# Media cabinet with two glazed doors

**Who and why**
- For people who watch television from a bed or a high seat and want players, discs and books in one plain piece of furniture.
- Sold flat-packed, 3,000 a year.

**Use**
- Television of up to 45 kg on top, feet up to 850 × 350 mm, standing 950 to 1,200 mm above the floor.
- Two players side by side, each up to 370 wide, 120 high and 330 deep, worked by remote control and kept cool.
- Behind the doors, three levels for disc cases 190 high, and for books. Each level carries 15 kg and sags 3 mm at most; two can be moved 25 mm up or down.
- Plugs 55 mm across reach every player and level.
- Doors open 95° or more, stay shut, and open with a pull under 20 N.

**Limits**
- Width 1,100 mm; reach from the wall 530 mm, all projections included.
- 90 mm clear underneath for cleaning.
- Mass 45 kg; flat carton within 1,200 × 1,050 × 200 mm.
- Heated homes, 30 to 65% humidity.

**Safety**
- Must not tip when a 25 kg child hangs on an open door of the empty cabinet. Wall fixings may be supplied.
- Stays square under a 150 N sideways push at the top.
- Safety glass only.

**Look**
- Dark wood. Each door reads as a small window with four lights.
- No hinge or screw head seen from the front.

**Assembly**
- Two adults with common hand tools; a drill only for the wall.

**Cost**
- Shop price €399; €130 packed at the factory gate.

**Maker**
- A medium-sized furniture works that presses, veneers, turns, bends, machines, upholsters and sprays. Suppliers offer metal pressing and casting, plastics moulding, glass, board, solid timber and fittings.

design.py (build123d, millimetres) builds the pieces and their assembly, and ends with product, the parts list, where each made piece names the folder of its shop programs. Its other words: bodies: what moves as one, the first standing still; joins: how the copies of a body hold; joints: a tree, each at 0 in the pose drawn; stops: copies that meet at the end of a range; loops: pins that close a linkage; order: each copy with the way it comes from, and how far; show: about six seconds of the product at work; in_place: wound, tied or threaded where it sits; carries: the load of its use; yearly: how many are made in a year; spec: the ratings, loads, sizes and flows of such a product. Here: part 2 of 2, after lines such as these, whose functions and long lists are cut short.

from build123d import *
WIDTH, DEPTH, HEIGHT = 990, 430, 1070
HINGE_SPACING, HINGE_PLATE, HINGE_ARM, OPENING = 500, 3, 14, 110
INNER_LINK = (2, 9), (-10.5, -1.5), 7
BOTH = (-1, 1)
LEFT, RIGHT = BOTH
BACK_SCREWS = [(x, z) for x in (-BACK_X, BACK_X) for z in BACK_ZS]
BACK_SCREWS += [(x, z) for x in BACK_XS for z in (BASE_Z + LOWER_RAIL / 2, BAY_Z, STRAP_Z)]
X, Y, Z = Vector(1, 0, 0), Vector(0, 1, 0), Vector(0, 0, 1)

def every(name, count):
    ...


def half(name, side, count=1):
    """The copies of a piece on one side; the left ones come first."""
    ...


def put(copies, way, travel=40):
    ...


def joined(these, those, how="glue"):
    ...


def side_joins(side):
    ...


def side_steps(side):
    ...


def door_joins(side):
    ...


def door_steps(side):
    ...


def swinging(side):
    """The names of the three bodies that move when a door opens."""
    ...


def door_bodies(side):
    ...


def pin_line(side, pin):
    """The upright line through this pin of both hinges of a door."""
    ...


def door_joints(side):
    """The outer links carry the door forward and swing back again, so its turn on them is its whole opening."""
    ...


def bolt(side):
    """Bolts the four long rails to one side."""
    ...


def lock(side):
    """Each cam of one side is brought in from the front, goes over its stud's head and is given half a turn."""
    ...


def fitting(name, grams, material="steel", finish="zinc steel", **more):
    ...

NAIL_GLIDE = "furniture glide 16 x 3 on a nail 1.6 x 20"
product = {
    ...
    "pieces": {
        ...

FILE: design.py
        "Knob washer": fitting("large washer ISO 7093, 4.3 x 12 x 1", 0.8),
        "Brad": fitting("brad nail 1.4 x 25", 0.3),
        "Shelf pin": fitting("spoon shelf pin 5 mm", 3, finish="nickel"),
        "Glide": fitting(NAIL_GLIDE, 0.6, "PA6", "dark brown plastic"),
        "Glide nail": fitting(NAIL_GLIDE, 0.3),

        "Strap": fitting("anti-tip strap, releasable nylon tie 7.6 x 300, 500 N", 4, "PA6", "black plastic", flexible=True),
        "Strap bracket": fitting("slotted angle for anti-tip strap 18 x 18 x 16", 8),
        "Wall plug": fitting("universal wall plug 8 x 40", 2, "PA6", "grey plastic"),
    },
    "bodies": {"case": [], **door_bodies(LEFT), **door_bodies(RIGHT)},
    "joins": [
        *side_joins(LEFT), *side_joins(RIGHT), *door_joins(LEFT), *door_joins(RIGHT),
        *joined(["Strap-1"], every("Strap bracket", 2), "tie"),
        ["Bay lipping-1", "Bay shelf-1", "glue"], ["Divider lipping-1", "Divider-1", "glue"],
        ["Shelf lipping-1", "Shelf-1", "glue"], ["Shelf lipping-2", "Shelf-2", "glue"],
    ],
    "joints": [*door_joints(LEFT), *door_joints(RIGHT)],
    "loops": [{"between": swinging(s)[1:], **pin_line(s, INNER_LINK[1])} for s in BOTH],
    "stops": [
        {"joint": "left door", "at": 0, "between": ["Strike-1", "Catch-1"]},
        {"joint": "right door", "at": 0, "between": ["Strike-2", "Catch-2"]},
        {"joint": "left door", "at": OPENING, "between": ["Inner link-1", "Outer link-1"]},
        {"joint": "right door", "at": OPENING, "between": ["Inner link-3", "Outer link-3"]},
    ],
    "order": [
        side_steps(LEFT), side_steps(RIGHT), door_steps(LEFT), door_steps(RIGHT),
        {"group": "top", "steps": [{"put": ["Top-1"]}, put(every("Insert", 4), -Z)]},
        {"group": "wall", "steps": [{"put": ["Wall plug-1"]}, put(["Strap bracket-2"], -Y), put(["Wall screw-1"], -Y, 70)]},
        {"group": "bays", "steps": [
            {"put": ["Bay shelf-1"]}, put(["Bay lipping-1"], -Y),
            put(["Divider-1"], Z), put(every("Divider screw", 2), -Z, 60), put(["Divider lipping-1"], -Y, 60),
            put(every("Catch", 2), -Z), put(every("Catch screw", 4), -Z)]},
        *[{"group": f"shelf {n}", "steps": [{"put": [f"Shelf-{n}"]}, put([f"Shelf lipping-{n}"], -Y)]} for n in (1, 2)],
        {"put": ["@Left side"]},
        put(["@bays"], X), *lock(LEFT),
        put(["Lower front rail-1", "Lower rear rail-1"], X),
        {"put": ["Upper front rail-1", "Upper rear rail-1"], "path": [X * 20, Z * 60]},
        *bolt(LEFT),
        put(["Bottom-1"], X, WIDTH),
        put(["@Right side"], X), *bolt(RIGHT), *lock(RIGHT),
        put(["Door stop-1"], Z), put(every("Stop screw", 2), Z),
        put(every("Top dowel", 2), Z), put(["@top"], Z),
        {"put": every("Top bolt", 4), "path": [Z * -60, Y * -DEPTH]},
        put(["Back-1"], Y), put(every("Back screw", len(BACK_SCREWS)), Y),
        put(["Strap bracket-1"], Y), put(["Strap screw-1"], Y, 60),
        *[put(half("Shelf pin", s, 4), X * -s) for s in BOTH],
        *[{"put": [f"@shelf {n}"], "path": [Z * 10, Y * -DEPTH]} for n in (1, 2)],
        put(["@Left door"], -Y, 120), put(["@Right door"], -Y, 120),  # the arms take this way onto their plates with the door open
        put(["@wall"], Y), {"put": ["Strap-1"], "in_place": "threaded"},
    ],
    "show": [
        {"move": {"right door": OPENING}, "seconds": 1.5},
        {"move": {"left door": OPENING}, "seconds": 1.5},
        {"move": {"left door": 0}, "seconds": 1.5},
        {"move": {"right door": 0}, "seconds": 1.5},
    ],
    "carries": [{"on": ["Top-1"], "newtons": 450},  # a television of 45 kg
                *[{"on": [shelf], "newtons": 150} for shelf in ("Bay shelf-1", "Shelf-1", "Shelf-2", "Bottom-1")]],
    "spec": {"size": [WIDTH, 526, HEIGHT], "grams": 39500},  # the top is 430 deep; 526 runs from the knobs to the wall screw's tip
}
